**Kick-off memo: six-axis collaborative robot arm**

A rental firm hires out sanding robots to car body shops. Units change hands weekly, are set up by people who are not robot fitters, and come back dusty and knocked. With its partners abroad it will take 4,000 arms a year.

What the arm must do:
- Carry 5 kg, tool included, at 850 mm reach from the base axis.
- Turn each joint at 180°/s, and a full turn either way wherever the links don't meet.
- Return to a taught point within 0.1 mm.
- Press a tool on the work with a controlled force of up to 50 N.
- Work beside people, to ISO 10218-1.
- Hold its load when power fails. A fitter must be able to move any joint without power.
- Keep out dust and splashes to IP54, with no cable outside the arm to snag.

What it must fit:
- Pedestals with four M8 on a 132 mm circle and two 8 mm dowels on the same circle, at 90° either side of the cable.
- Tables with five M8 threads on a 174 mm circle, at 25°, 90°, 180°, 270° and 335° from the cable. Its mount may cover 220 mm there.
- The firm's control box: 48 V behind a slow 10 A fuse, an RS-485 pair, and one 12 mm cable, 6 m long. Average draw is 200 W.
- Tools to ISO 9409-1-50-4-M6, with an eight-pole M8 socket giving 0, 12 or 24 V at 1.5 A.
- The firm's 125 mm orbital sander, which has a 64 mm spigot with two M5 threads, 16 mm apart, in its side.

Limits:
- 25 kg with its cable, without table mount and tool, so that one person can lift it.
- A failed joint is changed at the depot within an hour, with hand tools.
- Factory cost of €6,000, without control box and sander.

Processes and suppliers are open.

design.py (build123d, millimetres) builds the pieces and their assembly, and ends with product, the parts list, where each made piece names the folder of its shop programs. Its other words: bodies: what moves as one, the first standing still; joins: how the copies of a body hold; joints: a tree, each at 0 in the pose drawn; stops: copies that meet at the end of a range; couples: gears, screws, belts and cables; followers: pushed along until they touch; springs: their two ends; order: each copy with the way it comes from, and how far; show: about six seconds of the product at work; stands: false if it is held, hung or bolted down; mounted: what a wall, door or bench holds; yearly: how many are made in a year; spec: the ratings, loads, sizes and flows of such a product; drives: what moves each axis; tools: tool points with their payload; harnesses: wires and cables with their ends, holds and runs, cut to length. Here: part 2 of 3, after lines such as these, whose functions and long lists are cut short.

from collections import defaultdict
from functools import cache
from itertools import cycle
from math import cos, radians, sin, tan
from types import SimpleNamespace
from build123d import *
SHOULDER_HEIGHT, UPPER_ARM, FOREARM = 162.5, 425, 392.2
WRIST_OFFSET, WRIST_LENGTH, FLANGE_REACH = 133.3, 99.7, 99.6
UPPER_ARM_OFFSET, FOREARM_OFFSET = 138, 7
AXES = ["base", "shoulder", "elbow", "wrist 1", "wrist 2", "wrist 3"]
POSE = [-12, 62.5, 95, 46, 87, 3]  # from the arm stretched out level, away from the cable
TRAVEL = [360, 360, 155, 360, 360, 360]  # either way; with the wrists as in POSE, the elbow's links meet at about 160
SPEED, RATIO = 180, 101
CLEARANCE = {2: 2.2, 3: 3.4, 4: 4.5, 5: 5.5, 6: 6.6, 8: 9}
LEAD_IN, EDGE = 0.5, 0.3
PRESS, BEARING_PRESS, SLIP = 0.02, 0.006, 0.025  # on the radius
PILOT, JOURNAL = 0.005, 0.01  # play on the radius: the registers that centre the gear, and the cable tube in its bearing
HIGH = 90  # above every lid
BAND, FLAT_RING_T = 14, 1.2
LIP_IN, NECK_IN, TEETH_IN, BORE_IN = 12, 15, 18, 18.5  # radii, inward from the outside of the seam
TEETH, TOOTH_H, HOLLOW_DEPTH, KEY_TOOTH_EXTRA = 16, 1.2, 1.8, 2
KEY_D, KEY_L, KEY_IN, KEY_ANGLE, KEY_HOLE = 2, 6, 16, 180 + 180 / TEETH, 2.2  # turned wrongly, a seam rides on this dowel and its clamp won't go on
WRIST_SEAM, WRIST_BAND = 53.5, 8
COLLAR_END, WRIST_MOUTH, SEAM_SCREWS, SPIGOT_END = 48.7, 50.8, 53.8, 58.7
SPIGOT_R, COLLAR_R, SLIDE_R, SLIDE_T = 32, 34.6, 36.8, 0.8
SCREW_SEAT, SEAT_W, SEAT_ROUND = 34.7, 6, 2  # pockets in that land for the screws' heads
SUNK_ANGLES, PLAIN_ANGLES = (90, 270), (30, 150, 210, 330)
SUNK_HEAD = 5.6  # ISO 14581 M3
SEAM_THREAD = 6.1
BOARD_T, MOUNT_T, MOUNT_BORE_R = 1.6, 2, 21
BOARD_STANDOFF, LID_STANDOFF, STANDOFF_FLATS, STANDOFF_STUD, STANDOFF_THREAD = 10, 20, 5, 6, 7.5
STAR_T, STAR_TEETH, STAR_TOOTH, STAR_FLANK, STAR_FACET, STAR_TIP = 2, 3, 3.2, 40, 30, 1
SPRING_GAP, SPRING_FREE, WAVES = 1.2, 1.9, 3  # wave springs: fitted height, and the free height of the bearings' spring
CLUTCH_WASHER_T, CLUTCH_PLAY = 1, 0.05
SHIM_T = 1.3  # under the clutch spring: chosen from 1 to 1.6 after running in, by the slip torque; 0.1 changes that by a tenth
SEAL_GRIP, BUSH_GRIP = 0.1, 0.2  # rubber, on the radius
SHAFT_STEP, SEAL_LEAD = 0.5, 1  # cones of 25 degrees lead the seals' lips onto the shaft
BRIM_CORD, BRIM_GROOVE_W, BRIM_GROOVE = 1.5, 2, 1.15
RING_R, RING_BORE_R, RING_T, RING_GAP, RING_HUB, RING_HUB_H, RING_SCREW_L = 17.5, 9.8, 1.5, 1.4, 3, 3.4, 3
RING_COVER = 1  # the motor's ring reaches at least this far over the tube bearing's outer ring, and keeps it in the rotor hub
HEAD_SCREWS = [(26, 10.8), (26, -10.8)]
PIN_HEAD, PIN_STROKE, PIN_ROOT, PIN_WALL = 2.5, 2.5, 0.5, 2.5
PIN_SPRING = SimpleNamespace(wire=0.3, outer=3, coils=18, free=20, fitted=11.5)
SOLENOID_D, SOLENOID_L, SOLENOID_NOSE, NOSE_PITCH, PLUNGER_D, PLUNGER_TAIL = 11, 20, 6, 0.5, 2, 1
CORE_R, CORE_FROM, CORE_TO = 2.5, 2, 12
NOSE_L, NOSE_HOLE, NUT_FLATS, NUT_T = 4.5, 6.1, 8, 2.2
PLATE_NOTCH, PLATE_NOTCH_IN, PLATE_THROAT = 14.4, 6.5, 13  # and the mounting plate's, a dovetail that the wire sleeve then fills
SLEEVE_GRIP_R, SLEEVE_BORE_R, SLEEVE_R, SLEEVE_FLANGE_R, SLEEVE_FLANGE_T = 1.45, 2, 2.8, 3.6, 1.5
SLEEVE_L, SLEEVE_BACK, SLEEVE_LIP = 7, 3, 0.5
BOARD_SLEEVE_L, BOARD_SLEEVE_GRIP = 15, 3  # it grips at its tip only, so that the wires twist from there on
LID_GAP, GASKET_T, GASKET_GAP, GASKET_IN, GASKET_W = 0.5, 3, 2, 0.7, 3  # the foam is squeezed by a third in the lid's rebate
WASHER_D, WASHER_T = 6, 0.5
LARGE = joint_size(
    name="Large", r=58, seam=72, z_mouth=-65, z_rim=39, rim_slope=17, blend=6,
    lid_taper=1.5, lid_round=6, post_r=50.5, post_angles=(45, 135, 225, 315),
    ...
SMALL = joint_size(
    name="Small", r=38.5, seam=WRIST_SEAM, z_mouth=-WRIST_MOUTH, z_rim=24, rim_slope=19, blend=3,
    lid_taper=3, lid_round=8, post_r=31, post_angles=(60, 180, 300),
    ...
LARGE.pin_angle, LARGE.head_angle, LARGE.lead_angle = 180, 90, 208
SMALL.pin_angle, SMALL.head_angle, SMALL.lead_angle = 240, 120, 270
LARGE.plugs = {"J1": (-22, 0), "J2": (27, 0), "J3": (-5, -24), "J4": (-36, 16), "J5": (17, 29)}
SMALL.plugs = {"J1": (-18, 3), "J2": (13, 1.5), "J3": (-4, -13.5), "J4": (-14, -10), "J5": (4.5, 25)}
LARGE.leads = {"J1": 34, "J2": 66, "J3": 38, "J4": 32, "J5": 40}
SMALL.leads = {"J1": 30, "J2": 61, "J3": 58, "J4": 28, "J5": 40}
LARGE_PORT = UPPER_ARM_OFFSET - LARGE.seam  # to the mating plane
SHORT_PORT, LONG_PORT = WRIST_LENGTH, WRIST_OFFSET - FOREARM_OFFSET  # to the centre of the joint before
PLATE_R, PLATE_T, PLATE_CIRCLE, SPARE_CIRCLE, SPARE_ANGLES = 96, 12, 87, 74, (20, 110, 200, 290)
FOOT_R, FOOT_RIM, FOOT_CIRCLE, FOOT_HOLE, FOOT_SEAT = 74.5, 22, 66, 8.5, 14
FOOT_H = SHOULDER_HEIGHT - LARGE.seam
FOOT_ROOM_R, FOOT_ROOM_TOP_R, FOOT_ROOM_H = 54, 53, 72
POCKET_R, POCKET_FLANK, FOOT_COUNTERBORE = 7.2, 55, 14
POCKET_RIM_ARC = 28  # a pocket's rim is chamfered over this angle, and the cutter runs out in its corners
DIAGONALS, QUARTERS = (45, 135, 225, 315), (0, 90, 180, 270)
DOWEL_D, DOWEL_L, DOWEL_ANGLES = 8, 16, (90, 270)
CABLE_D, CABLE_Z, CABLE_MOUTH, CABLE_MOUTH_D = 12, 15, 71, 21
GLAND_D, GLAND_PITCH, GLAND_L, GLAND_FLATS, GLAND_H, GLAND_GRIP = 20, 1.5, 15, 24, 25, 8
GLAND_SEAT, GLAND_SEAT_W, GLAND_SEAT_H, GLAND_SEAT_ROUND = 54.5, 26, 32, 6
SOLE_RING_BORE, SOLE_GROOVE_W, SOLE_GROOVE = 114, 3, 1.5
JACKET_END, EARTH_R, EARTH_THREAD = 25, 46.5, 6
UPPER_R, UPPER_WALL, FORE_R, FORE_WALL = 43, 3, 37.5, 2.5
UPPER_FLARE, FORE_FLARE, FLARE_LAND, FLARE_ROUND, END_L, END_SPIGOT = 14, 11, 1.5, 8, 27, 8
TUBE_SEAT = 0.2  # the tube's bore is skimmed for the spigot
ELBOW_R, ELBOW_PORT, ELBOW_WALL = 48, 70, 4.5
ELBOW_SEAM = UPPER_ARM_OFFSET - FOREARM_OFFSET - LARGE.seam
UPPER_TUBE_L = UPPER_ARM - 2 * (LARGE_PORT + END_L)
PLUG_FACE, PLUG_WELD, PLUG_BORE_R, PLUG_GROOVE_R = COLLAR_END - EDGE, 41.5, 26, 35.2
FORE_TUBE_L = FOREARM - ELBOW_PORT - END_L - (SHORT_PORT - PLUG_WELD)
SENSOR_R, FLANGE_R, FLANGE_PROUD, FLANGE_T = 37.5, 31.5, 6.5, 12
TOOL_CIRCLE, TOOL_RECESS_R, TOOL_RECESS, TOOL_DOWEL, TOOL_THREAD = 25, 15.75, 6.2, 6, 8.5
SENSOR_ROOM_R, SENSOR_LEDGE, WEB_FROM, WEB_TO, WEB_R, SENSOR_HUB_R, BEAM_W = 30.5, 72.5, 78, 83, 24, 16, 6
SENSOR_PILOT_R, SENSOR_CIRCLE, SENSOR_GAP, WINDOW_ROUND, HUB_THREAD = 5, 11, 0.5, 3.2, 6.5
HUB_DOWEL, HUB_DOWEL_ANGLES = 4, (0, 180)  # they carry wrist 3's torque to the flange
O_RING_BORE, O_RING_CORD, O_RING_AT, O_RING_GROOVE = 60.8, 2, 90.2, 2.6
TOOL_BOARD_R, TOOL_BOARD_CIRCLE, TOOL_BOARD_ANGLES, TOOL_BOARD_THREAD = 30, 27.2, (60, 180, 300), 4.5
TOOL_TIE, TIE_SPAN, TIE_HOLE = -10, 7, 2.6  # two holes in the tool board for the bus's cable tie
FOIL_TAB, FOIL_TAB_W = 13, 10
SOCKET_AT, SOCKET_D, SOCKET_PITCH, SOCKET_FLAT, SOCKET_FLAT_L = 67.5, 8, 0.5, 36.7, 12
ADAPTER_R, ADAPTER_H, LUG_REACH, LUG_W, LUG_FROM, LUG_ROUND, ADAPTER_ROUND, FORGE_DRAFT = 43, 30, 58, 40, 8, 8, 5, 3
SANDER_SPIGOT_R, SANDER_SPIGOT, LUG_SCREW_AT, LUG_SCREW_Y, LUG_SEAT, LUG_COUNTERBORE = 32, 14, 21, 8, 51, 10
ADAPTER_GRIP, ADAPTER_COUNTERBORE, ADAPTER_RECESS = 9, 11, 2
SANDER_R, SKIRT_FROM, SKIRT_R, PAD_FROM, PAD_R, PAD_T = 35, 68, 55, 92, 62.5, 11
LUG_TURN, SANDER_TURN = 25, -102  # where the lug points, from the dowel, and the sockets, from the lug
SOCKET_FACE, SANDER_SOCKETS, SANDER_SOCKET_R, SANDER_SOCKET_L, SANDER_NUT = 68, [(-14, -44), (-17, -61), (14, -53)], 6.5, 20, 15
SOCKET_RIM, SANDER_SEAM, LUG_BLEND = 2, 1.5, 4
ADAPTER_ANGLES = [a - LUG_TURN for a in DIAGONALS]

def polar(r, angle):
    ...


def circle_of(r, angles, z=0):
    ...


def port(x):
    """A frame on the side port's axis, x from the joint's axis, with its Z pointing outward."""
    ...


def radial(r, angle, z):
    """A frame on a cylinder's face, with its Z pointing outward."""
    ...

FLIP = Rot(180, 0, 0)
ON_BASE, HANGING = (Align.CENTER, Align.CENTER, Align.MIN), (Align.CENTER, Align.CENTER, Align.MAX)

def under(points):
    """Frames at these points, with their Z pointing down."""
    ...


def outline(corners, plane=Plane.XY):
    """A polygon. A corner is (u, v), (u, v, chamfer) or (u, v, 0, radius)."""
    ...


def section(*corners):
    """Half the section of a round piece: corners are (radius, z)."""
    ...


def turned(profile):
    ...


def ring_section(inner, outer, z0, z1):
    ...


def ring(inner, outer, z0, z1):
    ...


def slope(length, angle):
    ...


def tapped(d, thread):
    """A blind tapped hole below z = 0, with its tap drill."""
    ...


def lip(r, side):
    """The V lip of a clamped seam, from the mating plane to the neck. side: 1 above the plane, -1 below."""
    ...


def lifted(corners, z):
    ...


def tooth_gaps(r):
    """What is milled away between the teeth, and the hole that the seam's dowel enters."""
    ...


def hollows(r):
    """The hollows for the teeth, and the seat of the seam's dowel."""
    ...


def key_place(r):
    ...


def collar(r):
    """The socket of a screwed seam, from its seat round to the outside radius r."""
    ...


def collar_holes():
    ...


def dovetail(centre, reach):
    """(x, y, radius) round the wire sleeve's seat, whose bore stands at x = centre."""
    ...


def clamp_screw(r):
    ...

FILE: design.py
def foot_section():
    r = LARGE.r
    return section((FOOT_ROOM_R, 0, LEAD_IN), (FOOT_R, 0, LEAD_IN), (FOOT_R, FOOT_RIM), (r, FOOT_H - BAND / 2, EDGE), *lifted(lip(r, -1), FOOT_H)[::-1], (r - LIP_IN, FOOT_H),
                   (r - BORE_IN, FOOT_H), (r - BORE_IN, FOOT_ROOM_H, LEAD_IN), (FOOT_ROOM_TOP_R, FOOT_ROOM_H, 0, 1))


def foot_pocket():
    """The V pocket over the bolt on +X."""
    apex = FOOT_CIRCLE - POCKET_R / sin(radians(POCKET_FLANK))
    x, y = polar(45, POCKET_FLANK)
    return outline([(apex, 0, 0, POCKET_R), (apex + x, -y), (apex + x, y)], Plane.XY.offset(FOOT_RIM))


def make_foot():
    rim_chamfer = section((FOOT_R - EDGE, FOOT_RIM), (FOOT_R + EDGE, FOOT_RIM - 2 * EDGE), (FOOT_R + EDGE, FOOT_RIM))
    with BuildPart() as part:
        revolve(foot_section(), Axis.Z)
        revolve(ring_section(SOLE_RING_BORE / 2, SOLE_RING_BORE / 2 + SOLE_GROOVE_W, 0, SOLE_GROOVE), Axis.Z, mode=Mode.SUBTRACT)
        for angle in DIAGONALS:
            extrude(Rot(0, 0, angle) * foot_pocket(), FOOT_H, mode=Mode.SUBTRACT)
            revolve(Rot(0, 0, angle - POCKET_RIM_ARC / 2) * rim_chamfer, Axis.Z, POCKET_RIM_ARC, mode=Mode.SUBTRACT)
        with Locations(*circle_of(FOOT_CIRCLE, DIAGONALS, FOOT_RIM)):
            CounterBoreHole(FOOT_HOLE / 2, FOOT_COUNTERBORE / 2, FOOT_RIM - FOOT_SEAT)
        with Locations(*circle_of(FOOT_CIRCLE, DOWEL_ANGLES)):
            Cylinder(DOWEL_D / 2 + SLIP, DOWEL_L / 2 + 1, align=ON_BASE, mode=Mode.SUBTRACT)
        with BuildSketch():
            with Locations((GLAND_SEAT - GLAND_SEAT_ROUND, 0)):
                SlotCenterToCenter(GLAND_SEAT_W, 2 * GLAND_SEAT_ROUND, rotation=90)
        extrude(amount=GLAND_SEAT_H, mode=Mode.SUBTRACT)
        with Locations(radial(CABLE_MOUTH, 0, CABLE_Z)):
            Cylinder(CABLE_MOUTH_D / 2, GLAND_L, align=ON_BASE, mode=Mode.SUBTRACT)
            Cylinder(GLAND_D / 2, 2 * GLAND_L, align=HANGING, mode=Mode.SUBTRACT)
        with Locations(*under([(0, EARTH_R, FOOT_ROOM_H)])):
            add(tapped(4, EARTH_THREAD), mode=Mode.SUBTRACT)
        with Locations((0, 0, FOOT_H)):
            add(hollows(LARGE.r), mode=Mode.SUBTRACT)
    return part.part


UPPER_END, FORE_END = (LARGE.r, UPPER_R, UPPER_WALL, UPPER_FLARE), (ELBOW_R, FORE_R, FORE_WALL, FORE_FLARE)


def tube_end_section(r, tube_r, wall, flare):
    """A flared tube end: toothed lip at one end, and at the other the spigot that backs the butt weld."""
    land, spigot, teeth = BAND / 2 + FLARE_LAND, tube_r - wall + TUBE_SEAT - SLIP, r - TEETH_IN
    return section((teeth, -TOOTH_H), (r - LIP_IN, -TOOTH_H), *lip(r, 1), (r, BAND / 2), (r, land), (tube_r, land + flare, 0, FLARE_ROUND), (tube_r, END_L),
                   (spigot, END_L), (spigot, END_L + END_SPIGOT, LEAD_IN), (spigot - wall, END_L + END_SPIGOT, LEAD_IN), (spigot - wall, END_L - wall), (teeth, land + wall))


def make_tube_end(sizes):
    with BuildPart() as part:
        revolve(tube_end_section(*sizes), Axis.Z)
        add(tooth_gaps(sizes[0]), mode=Mode.SUBTRACT)
    return part.part


def arm_tube_section(r, wall, top):
    bore, deep = r - wall, END_SPIGOT + 1
    seat = bore + TUBE_SEAT
    return section((seat, 0, LEAD_IN), (r, 0), (r, top), (seat, top, LEAD_IN), (seat, top - deep), (bore, top - deep - 1), (bore, deep + 1), (seat, deep))


def upper_tube_section():
    return arm_tube_section(UPPER_R, UPPER_WALL, UPPER_TUBE_L)


def make_upper_tube():
    return turned(upper_tube_section())


def forearm_tube_section():
    return arm_tube_section(FORE_R, FORE_WALL, FORE_TUBE_L)


def make_forearm_tube():
    return turned(forearm_tube_section())


def forearm_spigot_section(stock=0):
    """The forearm's wrist end, butt welded from outside like the flared ends. With stock, it is the blank: pilot and groove are milled after welding."""
    seat, back, pilot, shoulder = FORE_R - FORE_WALL + TUBE_SEAT - SLIP, END_SPIGOT - PLUG_WELD, SPIGOT_R - SLIP + stock, WRIST_BAND / 2 - WRIST_SEAM
    groove = [(pilot, -WRIST_MOUTH)] if stock else [(pilot, -PLUG_FACE), (PLUG_GROOVE_R, -PLUG_FACE), (PLUG_GROOVE_R, -WRIST_MOUTH)]
    return section((PLUG_BORE_R, -SPIGOT_END, 1), (pilot, -SPIGOT_END, LEAD_IN + stock), *groove, (SLIDE_R, -WRIST_MOUTH), (SLIDE_R, shoulder), (FORE_R, shoulder), (FORE_R, -PLUG_WELD),
                   (seat, -PLUG_WELD), (seat, back, LEAD_IN), (seat - FORE_WALL, back), (seat - FORE_WALL, 2 - PLUG_WELD), (PLUG_BORE_R, 3 - PLUG_FACE))


def make_forearm_spigot():
    with BuildPart() as part:
        revolve(forearm_spigot_section(), Axis.Z)
        with Locations(*[radial(SPIGOT_R, a, -SEAM_SCREWS) for a in SUNK_ANGLES + PLAIN_ANGLES]):
            Cylinder(1.5, SEAM_THREAD, align=HANGING, mode=Mode.SUBTRACT)
    return part.part


def elbow_bend(wall=0):
    """The bend between the two shoulders, lofted through circles that fan about its inner corner; with a wall, the room inside."""
    x, z = ELBOW_PORT - BAND / 2, ELBOW_SEAM - BAND / 2
    with BuildPart() as part:
        for angle in range(0, 91, 15):
            c, s = polar(1, angle)
            inner, outer = (Vector(x - (x - k * LARGE.r) * c, 0, z - (z - k * ELBOW_R) * s) for k in (1, -1))
            across = (inner - outer).normalized()
            with BuildSketch(Plane((inner + outer) / 2, x_dir=across, z_dir=across.cross(Vector(0, 1, 0)))):
                Circle((inner - outer).length / 2 - wall)
        loft()
        if wall:
            split(bisect_by=Plane.XY.offset(z - wall), keep=Keep.BOTTOM)
            split(bisect_by=Plane.YZ.offset(x - wall), keep=Keep.BOTTOM)
    return part.part


ELBOW_ENDS = [(Pos(0, 0, ELBOW_SEAM), LARGE.r), (port(ELBOW_PORT), ELBOW_R)]


def make_elbow_piece():
    with BuildPart() as part:
        add(elbow_bend())
        add(elbow_bend(ELBOW_WALL), mode=Mode.SUBTRACT)
        for seam, r in ELBOW_ENDS:
            with Locations(seam):
                add(turned(section((0, 0), (r - LIP_IN, 0), *lip(r, -1), (0, -BAND / 2))))
                Cylinder(r - BORE_IN, BAND / 2 + ELBOW_WALL + 1, align=HANGING, mode=Mode.SUBTRACT)
                add(hollows(r), mode=Mode.SUBTRACT)
    return part.part


# ================================================================ force-torque sensor and tool flange
def sensor_body_section():
    front, mouth, floor = FLANGE_PROUD - FLANGE_REACH, FLANGE_R + SENSOR_GAP, FLANGE_T + 1 - FLANGE_REACH
    return section(*collar(SENSOR_R), (SENSOR_R, front, 2), (mouth, front, LEAD_IN), (mouth, floor), (WEB_R + 1, floor), (WEB_R + 1, -WEB_TO), (SENSOR_PILOT_R, -WEB_TO),
                   (SENSOR_PILOT_R, -WEB_FROM), (WEB_R + 0.5, -WEB_FROM), (WEB_R + 0.5, -SENSOR_LEDGE), (SENSOR_ROOM_R, -SENSOR_LEDGE), (SENSOR_ROOM_R, -SPIGOT_END))


def sensor_windows():
    """Four windows that leave the hub on four measuring beams"""
    with BuildSketch(Plane.XY.offset(-WEB_TO)) as sketch:
        Circle(WEB_R)
        Circle(SENSOR_HUB_R, mode=Mode.SUBTRACT)
        for angle in (0, 90):
            Rectangle(3 * WEB_R, BEAM_W, rotation=angle, mode=Mode.SUBTRACT)
        fillet(sketch.vertices(), WINDOW_ROUND)
    return sketch.sketch


def make_sensor_body():
    with BuildPart() as part:
        revolve(sensor_body_section(), Axis.Z)
        extrude(sensor_windows(), WEB_TO - WEB_FROM, mode=Mode.SUBTRACT)
        add(collar_holes(), mode=Mode.SUBTRACT)
        with Locations(*circle_of(SENSOR_CIRCLE, DIAGONALS, -WEB_FROM)):
            Hole(CLEARANCE[4] / 2)
        with Locations(*circle_of(SENSOR_CIRCLE, HUB_DOWEL_ANGLES, -WEB_FROM)):
            Hole(HUB_DOWEL / 2 + SLIP)
        with Locations(*circle_of(TOOL_BOARD_CIRCLE, TOOL_BOARD_ANGLES, -SENSOR_LEDGE)):
            add(tapped(2, TOOL_BOARD_THREAD), mode=Mode.SUBTRACT)
        with Locations(radial(SOCKET_FLAT, 0, -SOCKET_AT)):
            Box(SOCKET_FLAT_L, SENSOR_R, 2, align=ON_BASE, mode=Mode.SUBTRACT)
            Cylinder(SOCKET_D / 2, SOCKET_D, align=HANGING, mode=Mode.SUBTRACT)
    return part.part


def tool_flange_section():
    face, back, groove = -FLANGE_REACH, FLANGE_T - FLANGE_REACH, O_RING_BORE / 2
    low, high = -O_RING_AT - O_RING_GROOVE / 2, -O_RING_AT + O_RING_GROOVE / 2
    return section((0, face + TOOL_RECESS), (TOOL_RECESS_R, face + TOOL_RECESS), (TOOL_RECESS_R, face, LEAD_IN), (FLANGE_R, face, 1), (FLANGE_R, low), (groove, low), (groove, high), (FLANGE_R, high),
                   (FLANGE_R, back, EDGE), (SENSOR_HUB_R, back, 0, 1), (SENSOR_HUB_R, -WEB_TO, EDGE), (SENSOR_PILOT_R - SLIP, -WEB_TO), (SENSOR_PILOT_R - SLIP, 3 - WEB_TO, LEAD_IN), (0, 3 - WEB_TO))


def make_tool_flange():
    with BuildPart() as part:
        revolve(tool_flange_section(), Axis.Z)
        with Locations(*under(circle_of(TOOL_CIRCLE, DIAGONALS, -FLANGE_REACH))):
            add(tapped(6, TOOL_THREAD), mode=Mode.SUBTRACT)
        with Locations((TOOL_CIRCLE, 0, -FLANGE_REACH)):
            Cylinder(TOOL_DOWEL / 2, TOOL_RECESS, align=ON_BASE, mode=Mode.SUBTRACT)
        with Locations(*circle_of(TOOL_CIRCLE, (0, *DIAGONALS), -FLANGE_REACH)):
            Cone(TOOL_DOWEL / 2 + LEAD_IN, TOOL_DOWEL / 2 - LEAD_IN, 2 * LEAD_IN, align=ON_BASE, mode=Mode.SUBTRACT)
        with Locations(*circle_of(SENSOR_CIRCLE, DIAGONALS, -WEB_TO)):
            add(tapped(4, HUB_THREAD), mode=Mode.SUBTRACT)
        with Locations(*circle_of(SENSOR_CIRCLE, HUB_DOWEL_ANGLES, -WEB_TO)):
            Cylinder(HUB_DOWEL / 2, HUB_DOWEL + 1, align=HANGING, mode=Mode.SUBTRACT)
    return part.part


def make_tool_board():
    with BuildPart() as part:
        with BuildSketch():
            Circle(TOOL_BOARD_R)
            with Locations((TOOL_BOARD_R, 0)):
                RectangleRounded(6, 12, 1.5, mode=Mode.SUBTRACT)
            SlotCenterPoint((0, -TOOL_BOARD_R), (0, 3 - WEB_R), 10, mode=Mode.SUBTRACT)
        extrude(amount=BOARD_T)
        with Locations((TOOL_TIE, 0)), GridLocations(0, TIE_SPAN, 1, 2):
            Hole(TIE_HOLE / 2)
        with Locations(*circle_of(TOOL_BOARD_CIRCLE, TOOL_BOARD_ANGLES)):
            Hole(CLEARANCE[2] / 2)
    return part.part


# ================================================================ sander: Z points to the robot, and z = 0 is the tool face
def adapter_forging():
    with BuildPart() as part:
        with BuildSketch(Plane.XY.offset(-ADAPTER_H)):
            RectangleRounded(LUG_REACH, LUG_W, LUG_ROUND, align=(Align.MIN, Align.CENTER))
        extrude(amount=ADAPTER_H - LUG_FROM, taper=FORGE_DRAFT)
        fillet(part.faces().sort_by(Axis.Z)[-1].edges(), ADAPTER_ROUND / 2)
        revolve(section((0, -ADAPTER_H), (ADAPTER_R, -ADAPTER_H), (ADAPTER_R - slope(ADAPTER_H + ADAPTER_RECESS, FORGE_DRAFT), ADAPTER_RECESS, 0, ADAPTER_ROUND), (0, ADAPTER_RECESS)).rotate(Axis.Z, 180), Axis.Z)
        fillet(part.edges(Select.NEW).filter_by(lambda edge: edge.center().Z > 1 - ADAPTER_H), LUG_BLEND)
    return part.part


LUG_SCREWS = [Pos(0, y, -LUG_SCREW_AT) * port(LUG_SEAT) for y in (-LUG_SCREW_Y, LUG_SCREW_Y)]


def make_sander_adapter():
    with BuildPart() as part:
        add(adapter_forging())
        Cylinder(FLANGE_R + SLIP, ADAPTER_RECESS, align=ON_BASE, mode=Mode.SUBTRACT)
        with Locations((0, 0, -ADAPTER_H)):
            Cylinder(SANDER_SPIGOT_R, SANDER_SPIGOT, align=ON_BASE, mode=Mode.SUBTRACT)
        with Locations(*under(circle_of(TOOL_CIRCLE, ADAPTER_ANGLES, -ADAPTER_H))):
            CounterBoreHole(CLEARANCE[6] / 2, ADAPTER_COUNTERBORE / 2, ADAPTER_H - ADAPTER_GRIP)
        with Locations(polar(TOOL_CIRCLE, -LUG_TURN)):
            Hole(TOOL_DOWEL / 2 + SLIP)
        with Locations(*LUG_SCREWS):
            Cylinder(LUG_COUNTERBORE / 2, LUG_REACH - LUG_SEAT, align=ON_BASE, mode=Mode.SUBTRACT)
            Cylinder(CLEARANCE[5] / 2, LUG_SEAT - TOOL_CIRCLE, align=HANGING, mode=Mode.SUBTRACT)
    return part.part


def make_sander_head():  # a bought unit
    top, spigot = SANDER_SPIGOT - ADAPTER_H, SANDER_SPIGOT_R - SLIP
    seam = [(SKIRT_R - 8 - inward * SANDER_SEAM, up * SANDER_SEAM - SKIRT_FROM - 8) for inward, up in ((0, 1), (1, 1), (1, 0), (0, 0))]  # between body and dust skirt
    with BuildPart() as part:
        revolve(section((0, top), (spigot, top, 1), (spigot, -ADAPTER_H - 0.5), (SANDER_R + 2, -ADAPTER_H - 0.5), (SANDER_R, -48, 0, 30), (SANDER_R + 3, -SKIRT_FROM, 0, 5), (SKIRT_R - 9, -SKIRT_FROM - 2, 0, 3),
                        *seam, (SKIRT_R - 2, -SKIRT_FROM - 10, 0, 4), (SKIRT_R, 1 - PAD_FROM), (6, 1 - PAD_FROM), (6, 20 - PAD_FROM), (0, 20 - PAD_FROM)), Axis.Z)
        arm = Rot(0, 0, SANDER_TURN)
        rim = Plane(arm * Pos(0, 0, -55) * port(SOCKET_FACE + SOCKET_RIM))
        with BuildSketch(rim) as box:
            RectangleRounded(44, 58, 12)
        extrude(amount=20 - SOCKET_FACE - SOCKET_RIM)
        fillet(part.faces().filter_by(rim).sort_by_distance(rim.origin)[0].edges(), 1)
        extrude(offset(box.sketch, -SOCKET_RIM, mode=Mode.PRIVATE), SOCKET_RIM, dir=-rim.z_dir, mode=Mode.SUBTRACT)  # the sockets' plate lies in a rim
        with Locations(arm * Pos(0, 0, -75) * port(102)):  # the dust port
            Cylinder(13.5, 102 - SANDER_R, align=HANGING)
            Cylinder(11.5, 27, align=HANGING, mode=Mode.SUBTRACT)
        with Locations(*LUG_SCREWS):
            Cylinder(2.5, 33, align=HANGING, mode=Mode.SUBTRACT)
    return part.part


def make_sander_socket():
    with BuildPart() as part:
        with BuildSketch():
            RegularPolygon(SANDER_NUT / 2, 6, major_radius=False)
        extrude(amount=5)
        Cylinder(SANDER_SOCKET_R, SANDER_SOCKET_L, align=ON_BASE)
        with Locations((0, 0, SANDER_SOCKET_L / 2)):
            Cylinder(SANDER_NUT / 2, 5)
        with Locations((0, 0, SANDER_SOCKET_L)):
            Hole(SANDER_SOCKET_R - 1.5, SANDER_SOCKET_L / 2)
    return part.part


def make_sander_pad():
    return turned(section((0, -PAD_FROM - PAD_T), (PAD_R, -PAD_FROM - PAD_T, 0, 1), (PAD_R - 3, -PAD_FROM, 0, 2), (5.95, -PAD_FROM), (5.95, 19.9 - PAD_FROM), (0, 19.9 - PAD_FROM)))


# ================================================================ bought parts of a joint
# Gear teeth and crossed rollers are not drawn, and a ball bearing's balls and cage are part of its outer ring
def make_flexspline(s):
    outer, brim = s.teeth_r - 0.05, s.z_back - s.brim_t
    with BuildPart() as part:
        revolve(section((outer - 0.6, s.z_cam), (outer, s.z_cam), (outer, s.z_back - 1.1), (s.spline_r + 1, s.z_back - 1.1), (s.spline_r + 1, brim), (s.gear_r - PILOT, brim),
                        (s.gear_r - PILOT, s.z_back, EDGE), (s.spline_r + 1, s.z_back), (s.spline_r + 1, s.z_back - 0.5), (outer - 0.6, s.z_back - 0.5)), Axis.Z)
        with Locations(*circle_of(s.gear_circle, s.gear_angles, s.z_back)):
            Hole(CLEARANCE[s.screw] / 2)
    return part.part


def raceway(s, r, depth):
    """The V of the crossed rollers, at radius r."""
    middle = (s.z_spline + s.z_back - s.brim_t) / 2
    return [(r, middle - depth), (r - depth, middle), (r, middle + depth)]


def make_roller_outer_ring(s):
    bore, top = s.spline_r + 1, s.z_back - s.brim_t
    with BuildPart() as part:
        revolve(section((bore, s.z_spline), *raceway(s, bore, s.roller + 0.95), (bore, top), (s.gear_r - PILOT, top), (s.gear_r - PILOT, s.z_spline)), Axis.Z)
        with Locations(*circle_of(s.gear_circle, s.gear_angles, top)):
            Hole(CLEARANCE[s.screw] / 2)
    return part.part


def make_roller_inner_ring(s):
    top = s.z_back - s.brim_t - 0.5
    return turned(section((s.teeth_r + 1, s.z_spline), (s.spline_r, s.z_spline), *raceway(s, s.spline_r, s.roller), (s.spline_r, top), (s.teeth_r + 1, top)))


def make_circular_spline(s):
    """A ground register in front of the teeth centres the output flange; its mouth leads the O-ring in."""
    with BuildPart() as part:
        revolve(section((s.teeth_r, s.z_cam), (s.register_r, s.z_cam), (s.register_r, s.z_gear + 2 * EDGE), (s.register_r + EDGE, s.z_gear), (s.spline_r, s.z_gear, EDGE), (s.spline_r, s.z_spline), (s.teeth_r, s.z_spline)), Axis.Z)
        with Locations(*circle_of(s.output_circle, s.output_angles, s.z_spline)):
            Hole(s.screw / 2)
    return part.part


def make_wave_generator(s):  # an ellipse, which can enter the flexspline only at its toothed end; drawn round
    bore, top = s.shaft_r + SHAFT_STEP, s.z_cam + s.cam_h
    return turned(section((bore, s.z_cam), (s.teeth_r - 0.7, s.z_cam, LEAD_IN), (s.teeth_r - 0.7, top, LEAD_IN), (bore, top, LEAD_IN)))


def make_stator(s):
    bore, head = s.rotor_r + 0.5, s.stator_r - 1.5
    return turned(section((bore + 1, s.z_stator, 0, 1.5), (head, s.z_stator, 0, 1.5), (head, s.z_stack), (s.stator_r - SLIP, s.z_stack), (s.stator_r - SLIP, s.z_shoulder, EDGE), (head, s.z_shoulder),
                          (head, s.z_winding), (bore + 1, s.z_winding, 0, 1.5), (bore + 1, s.z_shoulder), (bore, s.z_shoulder), (bore, s.z_stack), (bore + 1, s.z_stack)))


def make_rotor(s):
    return turned(section((s.hub_r, s.z_rotor, LEAD_IN), (s.rotor_r, s.z_rotor), (s.rotor_r, s.z_rotor_end), (s.hub_r, s.z_rotor_end)))


def ball_track(s, r):
    """The groove that the balls run in, from the shoulder at radius r."""
    return [(r, s.bearing_w / 2 - 1), (r - 0.4, s.bearing_w / 2), (r, s.bearing_w / 2 + 1)]


def make_bearing_inner(s):
    return turned(section((s.shaft_r, 0, EDGE), (s.inner_ring_r, 0), *ball_track(s, s.inner_ring_r), (s.inner_ring_r, s.bearing_w), (s.shaft_r, s.bearing_w, EDGE)))


def make_bearing_outer(s):
    bore = s.inner_ring_r + 0.05
    return turned(section((bore, 0), (s.bearing_r, 0, EDGE), (s.bearing_r, s.bearing_w, EDGE), (bore, s.bearing_w), *ball_track(s, bore)[::-1]))


def make_shaft_seal(s):
    return turned(section((s.shaft_r + 0.6, 0), (s.seal_r + SEAL_GRIP, 0, EDGE), (s.seal_r + SEAL_GRIP, s.seal_w, EDGE), (s.shaft_r + 0.6, s.seal_w), (s.shaft_r - 3 * SEAL_GRIP, s.seal_w / 2)))


def wave_spring(inner, outer, sheet, free):
    """At its free height, centred on the gap that it is squeezed into."""
    flank, steps = 180 / WAVES, 3
    with BuildPart() as part:
        for k in range(2 * WAVES):
            for angle in (flank * (k + n / steps) for n in range(steps + 1)):
                z = (SPRING_GAP + (free - sheet) * cos(radians(WAVES * angle))) / 2
                with BuildSketch(Plane(Rot(0, 0, angle) * Pos((inner + outer) / 2, 0, z) * Rot(90, 0, 0))):
                    Rectangle(outer - inner, sheet)
            loft()
    return part.part


def make_preload_spring(s):
    return wave_spring(s.inner_ring_r + 2 * EDGE, s.bearing_r - EDGE, s.preload_sheet, SPRING_FREE)


def make_clutch_spring(s):  # the star slips only when the brake pin stops it under overload
    return wave_spring(s.clutch_r + 0.1, s.clutch_spring_r, s.clutch_sheet, s.clutch_free)


def make_clutch_shim(s):
    return ring(s.clutch_r, s.shim_r, 0, SHIM_T)


def make_snap_ring(s):
    with BuildPart() as part:
        revolve(ring_section(s.clutch_r - s.snap_depth, s.clutch_r + 2.5, 0, s.snap_t), Axis.Z, 345)
    return part.part


def ring_screws(s):
    """The set screws of the motor's ring and of the output's ring, each from the back of its ring's disc."""
    return radial(s.hub_flat + RING_SCREW_L, 0, -RING_HUB_H / 2), radial(s.tube_r - JOURNAL + RING_SCREW_L, 0, RING_HUB_H / 2)


def encoder_ring(corners, screw_place):
    with BuildPart() as part:
        revolve(section(*corners), Axis.Z)
        with Locations(screw_place):
            Cylinder(1, 2 * RING_SCREW_L + 1, mode=Mode.SUBTRACT)
    return part.part


def make_motor_ring(s):
    hub, bore = s.clutch_r + RING_HUB, min(RING_BORE_R, s.tube_bearing.bearing_r - RING_COVER)
    rim = [(hub, RING_T)] if hub > RING_R else [(hub, 0), (RING_R, 0), (RING_R, RING_T)]
    return encoder_ring([(bore, RING_T), (bore, 0), (s.clutch_r, 0), (s.clutch_r, -RING_HUB_H, EDGE), (hub, -RING_HUB_H), *rim], ring_screws(s)[0])


def make_output_ring(s):
    hub = s.tube_r + RING_HUB
    return encoder_ring([(s.tube_r, -RING_T, EDGE), (RING_R, -RING_T), (RING_R, 0), (hub, 0), (hub, RING_HUB_H), (s.tube_r, RING_HUB_H)], ring_screws(s)[1])


def make_grommet(s):
    bore = s.tube_bore_r - 0.7
    return turned(section((bore, -4), (s.tube_bore_r + BUSH_GRIP, -4, EDGE), (s.tube_bore_r + BUSH_GRIP, 0), (s.tube_r, 0), (s.tube_r, 1.5), (bore, 1.5, 0, 1.2)))

def make_wire_sleeve():
    """Threaded on a bus harness behind its plug. It slides into the mounting plate's notch, grips the wires, and leads them past the brake star."""
    top, floor = MOUNT_T + SLEEVE_FLANGE_T, -PLATE_NOTCH_IN - SLEEVE_LIP
    with BuildPart() as part:
        extrude(outline([(x, y, 0, r) for x, y, r in dovetail(0, SLEEVE_BACK)]), MOUNT_T)
        with BuildSketch(Plane.XY.offset(-SLEEVE_FLANGE_T), Plane.XY.offset(MOUNT_T)):
            with Locations((floor, 0)):
                RectangleRounded(SLEEVE_BACK - floor, PLATE_NOTCH + 2 * SLEEVE_LIP, 1, align=(Align.MIN, Align.CENTER))
        extrude(amount=SLEEVE_FLANGE_T)
        revolve(section((0, 0), (0, -SLEEVE_L), (SLEEVE_R, -SLEEVE_L, EDGE), (SLEEVE_R, 0)), Axis.Z)
        with Locations((0, 0, top)):
            Hole(SLEEVE_GRIP_R)
    return part.part


def make_board_sleeve():
    top, grip = BOARD_T + SLEEVE_FLANGE_T, BOARD_SLEEVE_GRIP - BOARD_SLEEVE_L
    return turned(section((SLEEVE_GRIP_R, -BOARD_SLEEVE_L), (SLEEVE_R - EDGE, -BOARD_SLEEVE_L, EDGE), (SLEEVE_R, grip + 1), (SLEEVE_R, -SLEEVE_FLANGE_T), (SLEEVE_FLANGE_R, -SLEEVE_FLANGE_T, LEAD_IN),
                          (SLEEVE_FLANGE_R, 0), (SLEEVE_R, 0), (SLEEVE_R, BOARD_T), (SLEEVE_FLANGE_R, BOARD_T), (SLEEVE_FLANGE_R, top, LEAD_IN), (SLEEVE_BORE_R, top, LEAD_IN),
                          (SLEEVE_BORE_R, grip + 1), (SLEEVE_GRIP_R, grip)))


def make_solenoid():
    """Its plunger's core lies in a chamber one stroke longer than itself, and seats on the pole when the brake is released."""
    guide, chamber, top = PLUNGER_D / 2 + 0.05, CORE_R + 0.05, CORE_TO + PIN_STROKE
    return turned(section((guide, -NOSE_L), (SOLENOID_NOSE / 2, -NOSE_L), (SOLENOID_NOSE / 2, 0), (SOLENOID_D / 2, 0), (SOLENOID_D / 2, SOLENOID_L, LEAD_IN), (guide, SOLENOID_L),
                          (guide, top), (chamber, top), (chamber, CORE_FROM), (guide, CORE_FROM)))


def make_solenoid_nut():
    with BuildPart() as part:
        with BuildSketch():
            RegularPolygon(NUT_FLATS / 2, 6, major_radius=False, rotation=30)
        extrude(amount=NUT_T)
        Hole(SOLENOID_NOSE / 2)
    return part.part


def make_plunger():
    """With the lid off, a finger on its tail frees the brake without power."""
    rod, tip, tail = PLUNGER_D / 2, SMALL.z_pin + PIN_HEAD - SMALL.z_head, SOLENOID_L + PLUNGER_TAIL
    return turned(section((0, tip), (rod, tip, EDGE), (rod, CORE_FROM), (CORE_R, CORE_FROM), (CORE_R, CORE_TO), (rod, CORE_TO), (rod, tail, EDGE), (0, tail)))


def make_standoff(length):
    with BuildPart() as part:
        with BuildSketch():
            RegularPolygon(STANDOFF_FLATS / 2, 6, major_radius=False, rotation=30)
        extrude(amount=length)
        Cylinder(1.5, STANDOFF_STUD, align=HANGING)
        with Locations((0, 0, length)):
            Cylinder(1.5, STANDOFF_THREAD, align=HANGING, mode=Mode.SUBTRACT)
    return part.part


# ================================================================ other bought parts
CAP_HEAD = {2: (3.8, 1.5), 3: (5.5, 2.5), 4: (7, 3), 5: (8.5, 4), 6: (10, 5), 8: (13, 6)}  # ISO 4762: head and key


def screw(d, length, head, top, key, deep):
    with BuildPart() as part:
        revolve(section((0, -length), (d / 2, -length, 0.12 * d), *head, (0, top)), Axis.Z)
        with BuildSketch(Plane.XY.offset(top)):
            RegularPolygon(key / 2, 6, major_radius=False)
        extrude(amount=-deep, mode=Mode.SUBTRACT)
    return part.part


def make_cap_screw(d, length):
    head, key = CAP_HEAD[d]
    return screw(d, length, [(d / 2, 0), (head / 2, 0), (head / 2, d, 0.1 * d)], d, key, 0.55 * d)


def make_button_screw():
    return screw(3, 8, [(1.5, 0), (2.85, 0), (2.85, 0.3), (2.2, 1.2, 0, 2), (1.3, 1.65)], 1.65, 2, 1)


def make_sunk_screw():
    return screw(3, 8, [(1.5, 1.5 - SUNK_HEAD / 2), (SUNK_HEAD / 2, 0)], 0, 2, 1)


def make_set_screw():
    return screw(2, RING_SCREW_L, [(1, 0)], 0, 0.9, 1.2)


def make_sealing_washer():
    return ring(1.5, WASHER_D / 2, 0, WASHER_T)


def make_dowel(d, length):
    return turned(section((0, 0), (d / 2, 0, 0.1 * d), (d / 2, length, 0.1 * d), (0, length)))


def make_gland():
    """Body and dome nut, each with its hexagon; the insert in the dome grips the cable."""
    grip, bore, face, insert = CABLE_D / 2, CABLE_D / 2 + 1, GLAND_FLATS / 2 - 0.25, GLAND_H - GLAND_GRIP
    with BuildPart() as part:
        revolve(section((bore, -GLAND_L), (GLAND_D / 2, -GLAND_L, 1), (GLAND_D / 2, 0), (face, 0), (face, 5), (GLAND_D / 2, 5), (GLAND_D / 2, 8), (face, 8), (face, GLAND_H, 0, 5),
                        (grip, GLAND_H), (grip, insert), (bore, insert)), Axis.Z)
        for z, high in ((0.5, 4.5), (8, 8)):
            with BuildSketch(Plane.XY.offset(z)):
                RegularPolygon(GLAND_FLATS / 2, 6, major_radius=False)
            extrude(amount=high)
        Cylinder(bore, insert, align=ON_BASE, mode=Mode.SUBTRACT)
    return part.part


def make_o_ring(bore, cord=O_RING_CORD):
    with BuildPart() as part:
        Torus((bore + cord) / 2, cord / 2)
    return part.part


def make_tool_socket():  # M8, eight poles, IEC 61076-2-104
    with BuildPart() as part:
        revolve(section((0, -5), (SOCKET_D / 2, -5, EDGE), (SOCKET_D / 2, 0), (5, 0), (5, 1.5, EDGE), (SOCKET_D / 2, 1.5), (SOCKET_D / 2, 8, LEAD_IN), (3, 8), (3, 3), (0, 3)), Axis.Z)
        with Locations((0, 0, 3), *circle_of(1.9, [k * 360 / 7 for k in range(7)], 3)):
            Cylinder(0.3, 4, align=ON_BASE)
    return part.part


def make_socket_cap():
    return turned(section((SOCKET_D / 2, 1.5), (5, 1.5), (5, 9, 0, 1.5), (0, 9), (0, 8.2), (SOCKET_D / 2, 8.2)))


def make_gauge_foil():
    with BuildPart() as part:
        with BuildSketch():
            for angle in (0, 90):
                Rectangle(2 * WEB_R - 1, BEAM_W - 1, rotation=angle)
            with Locations((0, -FOIL_TAB)):
                Rectangle(FOIL_TAB_W, 3)
            Circle(SENSOR_PILOT_R + 2)
            Circle(SENSOR_PILOT_R, mode=Mode.SUBTRACT)
        extrude(amount=0.3)
    return part.part


# ================================================================ the chain of frames
BASE = Pos(0, 0, PLATE_T)
OUT_1 = BASE * Pos(0, 0, SHOULDER_HEIGHT)
JOINT_1 = OUT_1 * Rot(0, 0, POSE[0] - 90)
OUT_2 = JOINT_1 * port(UPPER_ARM_OFFSET)
JOINT_2 = OUT_2 * Rot(0, 0, 90 - POSE[1])
JOINT_3 = JOINT_2 * Pos(UPPER_ARM, 0, 0) * Rot(0, 0, 180)
OUT_3 = JOINT_3 * Rot(0, 0, 180 + POSE[2])
ELBOW = OUT_3 * Pos(0, 0, FOREARM_OFFSET - UPPER_ARM_OFFSET)
JOINT_4 = ELBOW * Pos(FOREARM, 0, 0) * Rot(0, 180, 0)
OUT_4 = JOINT_4 * Rot(0, 0, POSE[3])
JOINT_5 = OUT_4 * port(LONG_PORT).inverse()
OUT_5 = JOINT_5 * Rot(0, 0, POSE[4])
JOINT_6 = OUT_5 * port(SHORT_PORT).inverse()
OUT_6 = JOINT_6 * Rot(0, 0, POSE[5])
TOOL = OUT_6 * Pos(0, 0, -FLANGE_REACH)
SANDER = TOOL * Rot(0, 0, LUG_TURN)
LINKS = ["foot", "shoulder link", "upper arm", "forearm", "wrist link 1", "wrist link 2", "tool"]


def point(frame, x=0, y=0, z=0):
    return [round(v, 4) for v in (frame * Pos(x, y, z)).position]


def way(frame, x=0, y=0, z=1):
    return [round(v, 7) for v in (frame * Pos(x, y, z)).position - frame.position]


# ================================================================ copies, joins and order of assembly
PLACES, BODIES = defaultdict(list), {link: [] for link in LINKS}
JOINS, JOINTS, COUPLES, DRIVES, STOPS, FOLLOWERS, SPRINGS = [], [], [], [], [], [], []


def place(piece, frame, body, z=0):
    """Sets a copy of the piece, z along the frame's axis, and gives its name."""
    PLACES[piece].append(frame * Pos(0, 0, z))
    copy = f"{piece}-{len(PLACES[piece])}"
    BODIES.setdefault(body, []).append(copy)
    return copy


def put(copies, direction=None, travel=60):
    step = {"put": [copies] if isinstance(copies, str) else copies}
    return {**step, "from": direction, "travel": travel} if direction else step


def group(name, steps, direction=None, travel=60):
    return [{"group": name, "steps": steps}, put("@" + name, direction, travel)]


def seam_dowel(seam, r, body, host):
    dowel = place("Seam dowel", seam * key_place(r), body, -KEY_L / 2)
    JOINS.append([dowel, host, "press"])  # m6 in H7, drawn at the nominal size
    return put(dowel, way(seam))


def joint_module(k, s, housing_piece, frame, out, sense=1):
    """One servo joint. Base and shoulder are mounted output first, so their housings turn."""
    name, reverse = AXES[k], k < 2
    fixed, output = (LINKS[k + 1], LINKS[k]) if reverse else (LINKS[k], LINKS[k + 1])
    rotor, brake, release, slip = name + " rotor", name + " brake", name + " brake plunger", name + " brake clutch"
    up, down, outward, through = way(frame), way(frame, z=-1), way(frame, 1, 0, 0), 2.5 * s.r
    m = SimpleNamespace(name=name, s=s, frame=frame, out=out, fixed=fixed, output=output)

    def own(piece, body, z=0, at=frame):
        return place(f"{s.name} {piece}", at, body, z)

    m.housing, m.stator = place(housing_piece, frame, fixed), own("stator", fixed)
    shaft, hub, magnets, cam = (own(p, rotor) for p in ("motor shaft", "rotor hub", "rotor", "wave generator"))
    plate, rear_seal = own("bearing plate", fixed), own("shaft seal", fixed, s.z_rear_seal)
    rear = [own("bearing inner ring", rotor, s.z_rear_bearing), own("bearing outer ring", fixed, s.z_rear_bearing)]
    front = [own("bearing inner ring", rotor, s.z_front_bearing), own("bearing outer ring", output, s.z_front_bearing)]
    gear = [own("flexspline", fixed), own("crossed roller outer ring", fixed), own("crossed roller inner ring", output, at=out), own("circular spline", output, at=out)]
    gear_screws = [own("gear screw", fixed, at=frame * p) for p in under(circle_of(s.gear_circle, s.gear_angles, s.z_spline))]
    m.flange, tube = own("output flange", output, at=out), own("cable tube", output, at=out)
    front_seal, preload = own("shaft seal", output, s.z_front_seal), own("preload wave spring", output, s.z_front_bearing - SPRING_GAP)
    output_screws = [own("output screw", output, at=out * p) for p in under(circle_of(s.output_circle, s.output_angles, s.z_gear - s.output_grip))]
    register_seal, brim_seal = own("register O-ring", output, s.z_register_seal), own("brim O-ring", fixed, s.z_back + BRIM_GROOVE / 2)
    seats = [place("Clutch collar", frame, rotor)] if s is SMALL else []
    shim, clutch, snap = own("clutch shim", rotor, s.z_shim), own("clutch wave spring", rotor, s.z_clutch), own("snap ring", rotor, s.z_snap)
    linings = [own("clutch washer", rotor, z) for z in (s.z_star - CLUTCH_WASHER_T, s.z_star + STAR_T)]
    star = own("brake star", slip, s.z_star, frame * Rot(0, 0, s.pin_angle + 180 / STAR_TEETH))
    steady = [own("tube bearing inner ring", output, s.z_tube_bearing), own("tube bearing outer ring", rotor, s.z_tube_bearing)]
    motor_ring, output_ring = own("motor encoder ring", rotor, s.z_motor_ring), own("output encoder ring", output, s.z_output_ring)
    set_screws = [place("Ring set screw", frame * Pos(0, 0, z) * at, body) for z, at, body in zip((s.z_motor_ring, s.z_output_ring), ring_screws(s), (rotor, output))]
    grommet = own("grommet", output, 1 - s.z_face, out * FLIP)
    at_pin, at_head = frame * Pos(*polar(s.pin_r, s.pin_angle)), frame * Rot(0, 0, s.head_angle)
    spring, pin = place("Brake spring", at_pin, fixed, s.z_spring), place("Large brake pin" if s is LARGE else "Brake pin", at_pin, brake, s.z_pin)
    m.solenoid, plunger = place("Brake solenoid", at_pin, fixed, s.z_head), place("Solenoid plunger", at_pin, release, s.z_head)
    m.mount, m.head = own("mounting plate", fixed, s.z_mount), place("Encoder board", at_head, fixed, s.z_head)
    nut = place("Solenoid nut", at_pin, fixed, s.z_mount - NUT_T)
    m.sleeve = place("Wire sleeve", frame * Pos(s.way_r, 0), fixed, s.z_mount)
    encoder_screws = [place("Encoder screw", at_head * Pos(*p), fixed, s.z_head + BOARD_T) for p in HEAD_SCREWS]
    posts = [frame * Rot(0, 0, a) * Pos(s.post_r, 0) for a in s.post_angles]
    lower = [place("Board standoff", p, fixed, s.z_head) for p in posts]
    m.board = own("drive board", fixed, s.z_board)
    m.board_sleeve = place("Board sleeve", frame * Pos(0, 0, s.z_board + BOARD_T) * FLIP, fixed)
    m.standoffs = [place("Lid standoff", p, fixed, s.z_board + BOARD_T) for p in posts]
    gasket, lid = own("lid gasket", fixed, (GASKET_GAP - GASKET_T) / 2, frame * Location(s.rim)), own("lid", fixed)
    washers = [place("Sealing washer", p, fixed, s.z_lid_screw) for p in posts]
    lid_screws = [place("Button screw", p, fixed, s.z_lid_screw + WASHER_T) for p in posts]

    JOINS.extend([a, b, "glue"] for a, b in ((m.stator, m.housing), (magnets, hub), (tube, m.flange)))
    JOINS.extend([[snap, hub, "snap"], [m.sleeve, m.mount, "snap"], [m.board_sleeve, m.board, "snap"]])  # the retaining ring is spread with pliers, by eyes that are not drawn
    JOINS.extend([a, b, "press"] for a, b in ((hub, shaft), (cam, shaft), (rear[0], shaft), (front[0], shaft), (rear[1], plate), (rear_seal, plate), (front_seal, m.flange),
                                              (steady[1], hub), (grommet, tube)))
    JOINTS.extend([
        # The controller's range. It also keeps the links off each other and off the plate.
        {"name": name, "type": "hinge", "on": LINKS[k], "moves": LINKS[k + 1], "at": point(frame, z=s.z_spline), "axis": way(frame, z=sense), "range": [-TRAVEL[k] - POSE[k], TRAVEL[k] - POSE[k]]},
        {"name": rotor, "type": "hinge", "on": fixed, "moves": rotor, "at": point(frame, z=s.z_rear_bearing), "axis": way(frame, z=sense)},
        {"name": slip, "type": "hinge", "on": rotor, "moves": slip, "at": point(frame, z=s.z_star), "axis": up, "holds_by": [linings[0], star]},
        # At 0 the solenoid holds the pin down and the joint is free; without power the spring lifts it into the star's path.
        {"name": release, "type": "slide", "on": fixed, "moves": release, "at": point(at_pin, z=s.z_head), "axis": up, "range": [0, PIN_STROKE]},
        {"name": brake, "type": "slide", "on": fixed, "moves": brake, "at": point(at_pin, z=s.z_pin), "axis": up, "range": [0, PIN_STROKE]}])
    COUPLES.append({"follows": rotor, "drive": name, "ratio": -RATIO if reverse else RATIO, "between": [cam, gear[0] if reverse else gear[3]], "unit": True})
    DRIVES.append({"joint": name, "by": [m.stator, magnets], "rated": s.rated, "peak": s.peak, "speed": SPEED, "brake": True})
    STOPS.extend({"joint": release, "at": at, "between": [plunger, m.solenoid]} for at in (0, PIN_STROKE))
    FOLLOWERS.append({"joint": brake, "between": [pin, plunger], "toward": 1})
    SPRINGS.append({"copy": spring, "from": [fixed, point(at_pin, z=s.z_spring)], "to": [brake, point(at_pin, z=s.z_spring + PIN_SPRING.fitted)]})

    # Gear, output, seam and set screws and the solenoid's nut are set with threadlocker. The driver reaches both set screws through the port's window.
    # The cam is turned gently into the flexspline from its toothed end. The bearing plate goes on warm, so that no force passes through the balls.
    # The hub is pressed on bare, with the shaft standing on its front end; only then is the rotor bonded to it.
    m.steps = [
        put(m.housing), put(m.stator, down, through),
        *group(name + " gear set", [put(gear), *group(name + " input shaft", [put(shaft), put(cam, down), put(front, down), put(rear, up)], down, HIGH),
                                    *group(name + " bearing plate", [put(plate), put(rear_seal, down), put(brim_seal, down)], up),
                                    put(hub, up), put(steady, up), put(magnets, up)], down, through),
        put(gear_screws, down, through),
        *group(name + " output", [put(m.flange), put(register_seal, up), put(front_seal, up), put(preload, up), put(tube, down, through), put(grommet, down)], down, through), put(output_screws, down),
        *[put(copy, up, HIGH) for copy in (*seats, shim, clutch, linings[0], star, linings[1], snap, motor_ring)], put(set_screws[0], outward, HIGH), put(spring, up, HIGH), put(pin, up, HIGH),
        *group(name + " brake set", [put(m.mount), put([m.solenoid, plunger], up), put(nut, down)], up, HIGH),
        *[put(copies, up, HIGH) for copies in (lower, m.head, encoder_screws, output_ring)], put(set_screws[1], outward, HIGH),
        *[put(copies, up, HIGH) for copies in (m.board, m.board_sleeve, m.standoffs)],
        put(m.sleeve, outward)]
    if s is LARGE:
        wear = place("Wear ring", frame, fixed, s.z_mouth)
        JOINS.append([wear, m.housing, "press"])
        m.steps += [put(wear, down), seam_dowel(frame * port(LARGE_PORT), s.r, fixed, m.housing)]
    m.closing = [put(gasket, up), put(lid, up), put(washers, up), put(lid_screws, up)]
    return m


def clamped_seam(seam, r, body, lower, upper, arrival, tube=False):
    """The part that arrives, the foam seal, two clamp halves with their screws, and the flat ring stretched over them.
    Above the clamp a joint has its wear ring, and a tube a second foam seal."""
    size = "Large" if r == LARGE.r else "Forearm"
    sides = [seam, seam * Rot(0, 0, 180)]
    foams = [place(size + " foam seal", at, body, -BAND / 2) for at in (seam, seam * FLIP)[:1 + tube]]
    halves = [place(size + " clamp half", side, body) for side in sides]
    screws = [place("Clamp screw", side * clamp_screw(r), body) for side in sides]
    band = place(size + " flat ring", seam, body)
    JOINS.extend([half, flange, "clamp"] for half in halves for flange in (lower, upper))
    stretched = lambda rings: [{**put(copy), "in_place": "opened"} for copy in rings]
    return [*arrival, *stretched(foams), *[put(copy, way(side, 0, 1, 0), HIGH) for copies in (halves, screws) for copy, side in zip(copies, sides)], *stretched([band])]


def screwed_seam(spigot, body, arrival):
    """The part that arrives, six radial screws, the split slide ring, and the flat ring stretched over it."""
    steps = list(arrival)
    for piece, angles in (("Countersunk screw", SUNK_ANGLES), ("Button screw", PLAIN_ANGLES)):
        for at in (spigot * radial(SCREW_SEAT, a, -SEAM_SCREWS) for a in angles):
            steps.append(put(place(piece, at, body), way(at), 15))
    return steps + [{**put(place(piece, spigot, body, -WRIST_SEAM)), "in_place": "opened"} for piece in ("Slide ring", "Small flat ring")]


MODULES = [joint_module(0, LARGE, "Large housing", JOINT_1, OUT_1), joint_module(1, LARGE, "Large housing", JOINT_2, OUT_2, -1), joint_module(2, LARGE, "Large housing", JOINT_3, OUT_3),
           joint_module(3, SMALL, "Wrist housing", JOINT_4, OUT_4), joint_module(4, SMALL, "Long wrist housing", JOINT_5, OUT_5), joint_module(5, SMALL, "Wrist housing", JOINT_6, OUT_6)]
M1, M2, M3, M4, M5, M6 = MODULES
UP, DOWN = [0, 0, 1], [0, 0, -1]


def arrives(m, direction):
    return group(m.name + " joint", m.steps, direction)


def foot_steps():
    plate, foot = place("Base plate", Pos(), "foot"), place("Foot", BASE, "foot")
    dowels = [place("Foot dowel", BASE * Pos(*p), "foot") for p in circle_of(FOOT_CIRCLE, DOWEL_ANGLES, -DOWEL_L / 2)]
    bolts = [place("Foot bolt", BASE * Pos(*p), "foot") for p in circle_of(FOOT_CIRCLE, DIAGONALS, FOOT_SEAT)]
    gland = place("Cable gland", BASE * radial(GLAND_SEAT, 0, CABLE_Z) * FLIP, "foot")
    earth = place("Earth screw", BASE * Pos(0, EARTH_R, FOOT_ROOM_H - 1) * FLIP, "foot")
    seal = place("Sole O-ring", BASE, "foot", SOLE_GROOVE / 2)
    JOINS.extend([dowel, plate, "press"] for dowel in dowels)  # m6 in H7, drawn at the nominal size
    inside = {"put": [gland], "path": [[-2 * GLAND_L, 0, 0], [0, 0, -HIGH]]}
    return [put(plate), put(dowels, UP), *group("foot", [put(foot), inside, put(earth, DOWN, HIGH), put(seal, DOWN)], UP), put(bolts, UP, HIGH + 20),
            seam_dowel(BASE * Pos(0, 0, FOOT_H), LARGE.r, "foot", foot)]


# The tubes' ends are TIG butt welded from outside and dressed flush. Teeth, pilot and threads are then cut on the weldment, which sets its axes parallel.
def upper_arm_steps():
    low, high = JOINT_2 * port(LARGE_PORT), JOINT_3 * port(LARGE_PORT)
    tube, ends = place("Upper tube", low, "upper arm", END_L), [place("Upper tube end", seam, "upper arm") for seam in (low, high)]
    JOINS.extend([end, tube, "weld"] for end in ends)
    weldment = group("upper tube", [put(tube), put(ends[0], way(high)), put(ends[1], way(low))], way(low))
    return [*clamped_seam(low, LARGE.r, "upper arm", M2.housing, ends[0], weldment, tube=True),
            *clamped_seam(high, LARGE.r, "upper arm", M3.housing, ends[1], arrives(M3, way(low)), tube=True)]


def forearm_steps():
    seam, far = ELBOW * port(ELBOW_PORT), JOINT_4 * port(SHORT_PORT)
    elbow, end = place("Elbow piece", ELBOW, "forearm"), place("Forearm tube end", seam, "forearm")
    tube, spigot = place("Forearm tube", seam, "forearm", END_L), place("Forearm spigot", far, "forearm")
    JOINS.extend([[end, tube, "weld"], [spigot, tube, "weld"]])
    weldment = group("forearm tube", [put(tube), put(end, way(far)), put(spigot, way(seam))], way(seam))
    pinned = group("elbow piece", [put(elbow), *[seam_dowel(ELBOW * at, r, "forearm", elbow) for at, r in ELBOW_ENDS]], way(OUT_3, z=-1))
    return [*clamped_seam(OUT_3 * Pos(0, 0, -LARGE.seam), LARGE.r, "forearm", elbow, M3.flange, pinned),
            *clamped_seam(seam, ELBOW_R, "forearm", elbow, end, weldment, tube=True), *screwed_seam(far, "forearm", arrives(M4, way(seam)))]


def tool_steps():
    back, front = way(OUT_6), way(OUT_6, z=-1)
    body, flange = place("Sensor body", OUT_6, "tool"), place("Tool flange", OUT_6, "tool")
    o_ring, foil = place("Flange O-ring", OUT_6, "tool", -O_RING_AT), place("Strain gauge foil", OUT_6, "tool", -WEB_FROM)
    hub_screws = [place("Sensor screw", OUT_6 * Pos(*p), "tool") for p in circle_of(SENSOR_CIRCLE, DIAGONALS, -WEB_FROM)]
    board = place("Tool board", OUT_6, "tool", -SENSOR_LEDGE)
    socket = [place(piece, OUT_6 * radial(SOCKET_FLAT, 0, -SOCKET_AT), "tool") for piece in ("Tool socket", "Socket cap")]
    board_screws = [place("Board screw", OUT_6 * Pos(*p), "tool") for p in circle_of(TOOL_BOARD_CIRCLE, TOOL_BOARD_ANGLES, BOARD_T - SENSOR_LEDGE)]
    dowels = [place("Sensor dowel", OUT_6 * Pos(*p), "tool") for p in circle_of(SENSOR_CIRCLE, HUB_DOWEL_ANGLES, -WEB_TO - HUB_DOWEL)]
    JOINS.extend([[foil, body, "glue"], *([dowel, flange, "press"] for dowel in dowels)])  # m6 in H7, drawn at the nominal size
    sensor = [put(body), put(foil, back), *group("tool flange", [put(flange), put(dowels, back), put(o_ring, back)], front), put(hub_screws, back), put(board, back), put(board_screws, back),
              *[put(copy, way(OUT_6, 1, 0, 0)) for copy in socket]]
    return screwed_seam(OUT_6, "tool", group("sensor", sensor, front))


def sander_steps():
    front = way(TOOL, z=-1)
    dowel, adapter = place("Tool dowel", TOOL * Pos(TOOL_CIRCLE, 0), "tool", -TOOL_DOWEL - 1), place("Sander adapter", SANDER, "tool")
    screws = [place("Tool screw", TOOL * p, "tool") for p in under(circle_of(TOOL_CIRCLE, DIAGONALS, -ADAPTER_GRIP))]
    sander = [place("Sander head", SANDER, "tool"), place("Sander pad", SANDER, "pad")]
    sander += [place("Sander socket", SANDER * Rot(0, 0, SANDER_TURN) * Pos(0, *at) * port(SOCKET_FACE), "tool") for at in SANDER_SOCKETS]
    lug_screws = [place("Sander screw", SANDER * p, "tool") for p in LUG_SCREWS]
    JOINS.append([dowel, "Tool flange-1", "press"])  # m6 in H7, drawn at the nominal size
    JOINTS.append({"name": "pad", "type": "hinge", "on": "tool", "moves": "pad", "at": point(TOOL, z=10 - PAD_FROM), "axis": front})
    return [put(dowel, front), put(adapter, front), put(screws, front), put(sander, front), put(lug_screws, way(SANDER, 1, 0, 0))]


ORDER = [
    *foot_steps(),
    *clamped_seam(OUT_1 * Pos(0, 0, -LARGE.seam), LARGE.r, "foot", "Foot-1", M1.flange, arrives(M1, UP)),
    *clamped_seam(OUT_2 * Pos(0, 0, -LARGE.seam), LARGE.r, "shoulder link", M1.housing, M2.flange, arrives(M2, way(OUT_2))),
    *upper_arm_steps(), *forearm_steps(),
    *screwed_seam(OUT_4, "wrist link 1", arrives(M5, way(OUT_4, z=-1))),
    *screwed_seam(OUT_5, "wrist link 2", arrives(M6, way(OUT_5, z=-1))),
    *tool_steps(), *[step for m in MODULES for step in m.closing], *sander_steps()]

# ================================================================ wiring
# 48 V rail: from the control box, which takes the braking energy, 4.2 A in use and 12 A for seconds, behind a slow 10 A fuse there. Each pole runs on three wires and three contacts.
#   Up to wrist 1: 3 x AWG22, good for 15 A (through the shoulder 3 x AWG24, 12 A). Beyond it: 3 x AWG26, good for 7.5 A, behind the slow 5 A fuse F1 of each wrist's board (3.5 A rated, 6.1 A peak). The tool board has a 2 A fuse.
#   The pendant's stop button makes the control box slow the arm and then cut this rail: the motors lose their torque and the springs set all six brakes.
#   Each drive board has a second processor, with its own encoder, current amplifier and bus transceiver. Either processor alone takes the torque off and sets the brake.
# 12 V, 0.12 A, 5 V, 0.2 A, and 3.3 V, 0.09 A: made on each drive board for its gate drivers, its encoders and its processors.
# 0, 12 or 24 V, 1.5 A: made on the tool board for the tool socket, behind a current monitor and a resettable fuse. That board also ends the RS-485 pair with 120 ohms.
# The RS-485 pair has a TVS array at every bus plug, on the drive boards and the tool board.
# Each motor: the three half bridges of its drive board, J3, by the stator's leads (rms: large 12 A, 15 A peak, on AWG16 and a 15 A plug; small 1.5 A, 2.9 A peak, on AWG24 and a 3 A plug).
#   At 3030 rpm they make 37 and 35 V of back-EMF between lines, and need 40 V at the joints' rated torque; the bridges give 43 V under load.
# Each brake: the switches Q7 and Q8 of its drive board, in series, J4, by the solenoid's leads; 48 V for 50 ms (0.38 A when hot), then chopped to 0.08 A.
# Each pair of encoders: one SPI port of each processor, J5, by a ten-wire lead from the encoder board.
# Force-torque sensor: the converter of the tool board, J3, by the foil's leads.
# A bus harness stays with its joint: its contacts are threaded through the cable tube on the bench. The plug at its other end passes the next joint's window
#   and the notches of its plate and board, and the wire sleeve slides in behind it, so a seam parts at that plug.
#   A full turn twists the 96 mm that lie on a wrist's axis by 3750 degrees a metre (AWG26 bears 3950), and the shoulder's 120 mm by 3000 (AWG24 bears 3440).
#   The wires lie loose, to take that twist between two sleeves; only the data pair is twisted, which is not drawn
BUS_COLOURS = {"+48V": "red", "GND": "black", "BUS_A": "white", "BUS_B": "blue"}
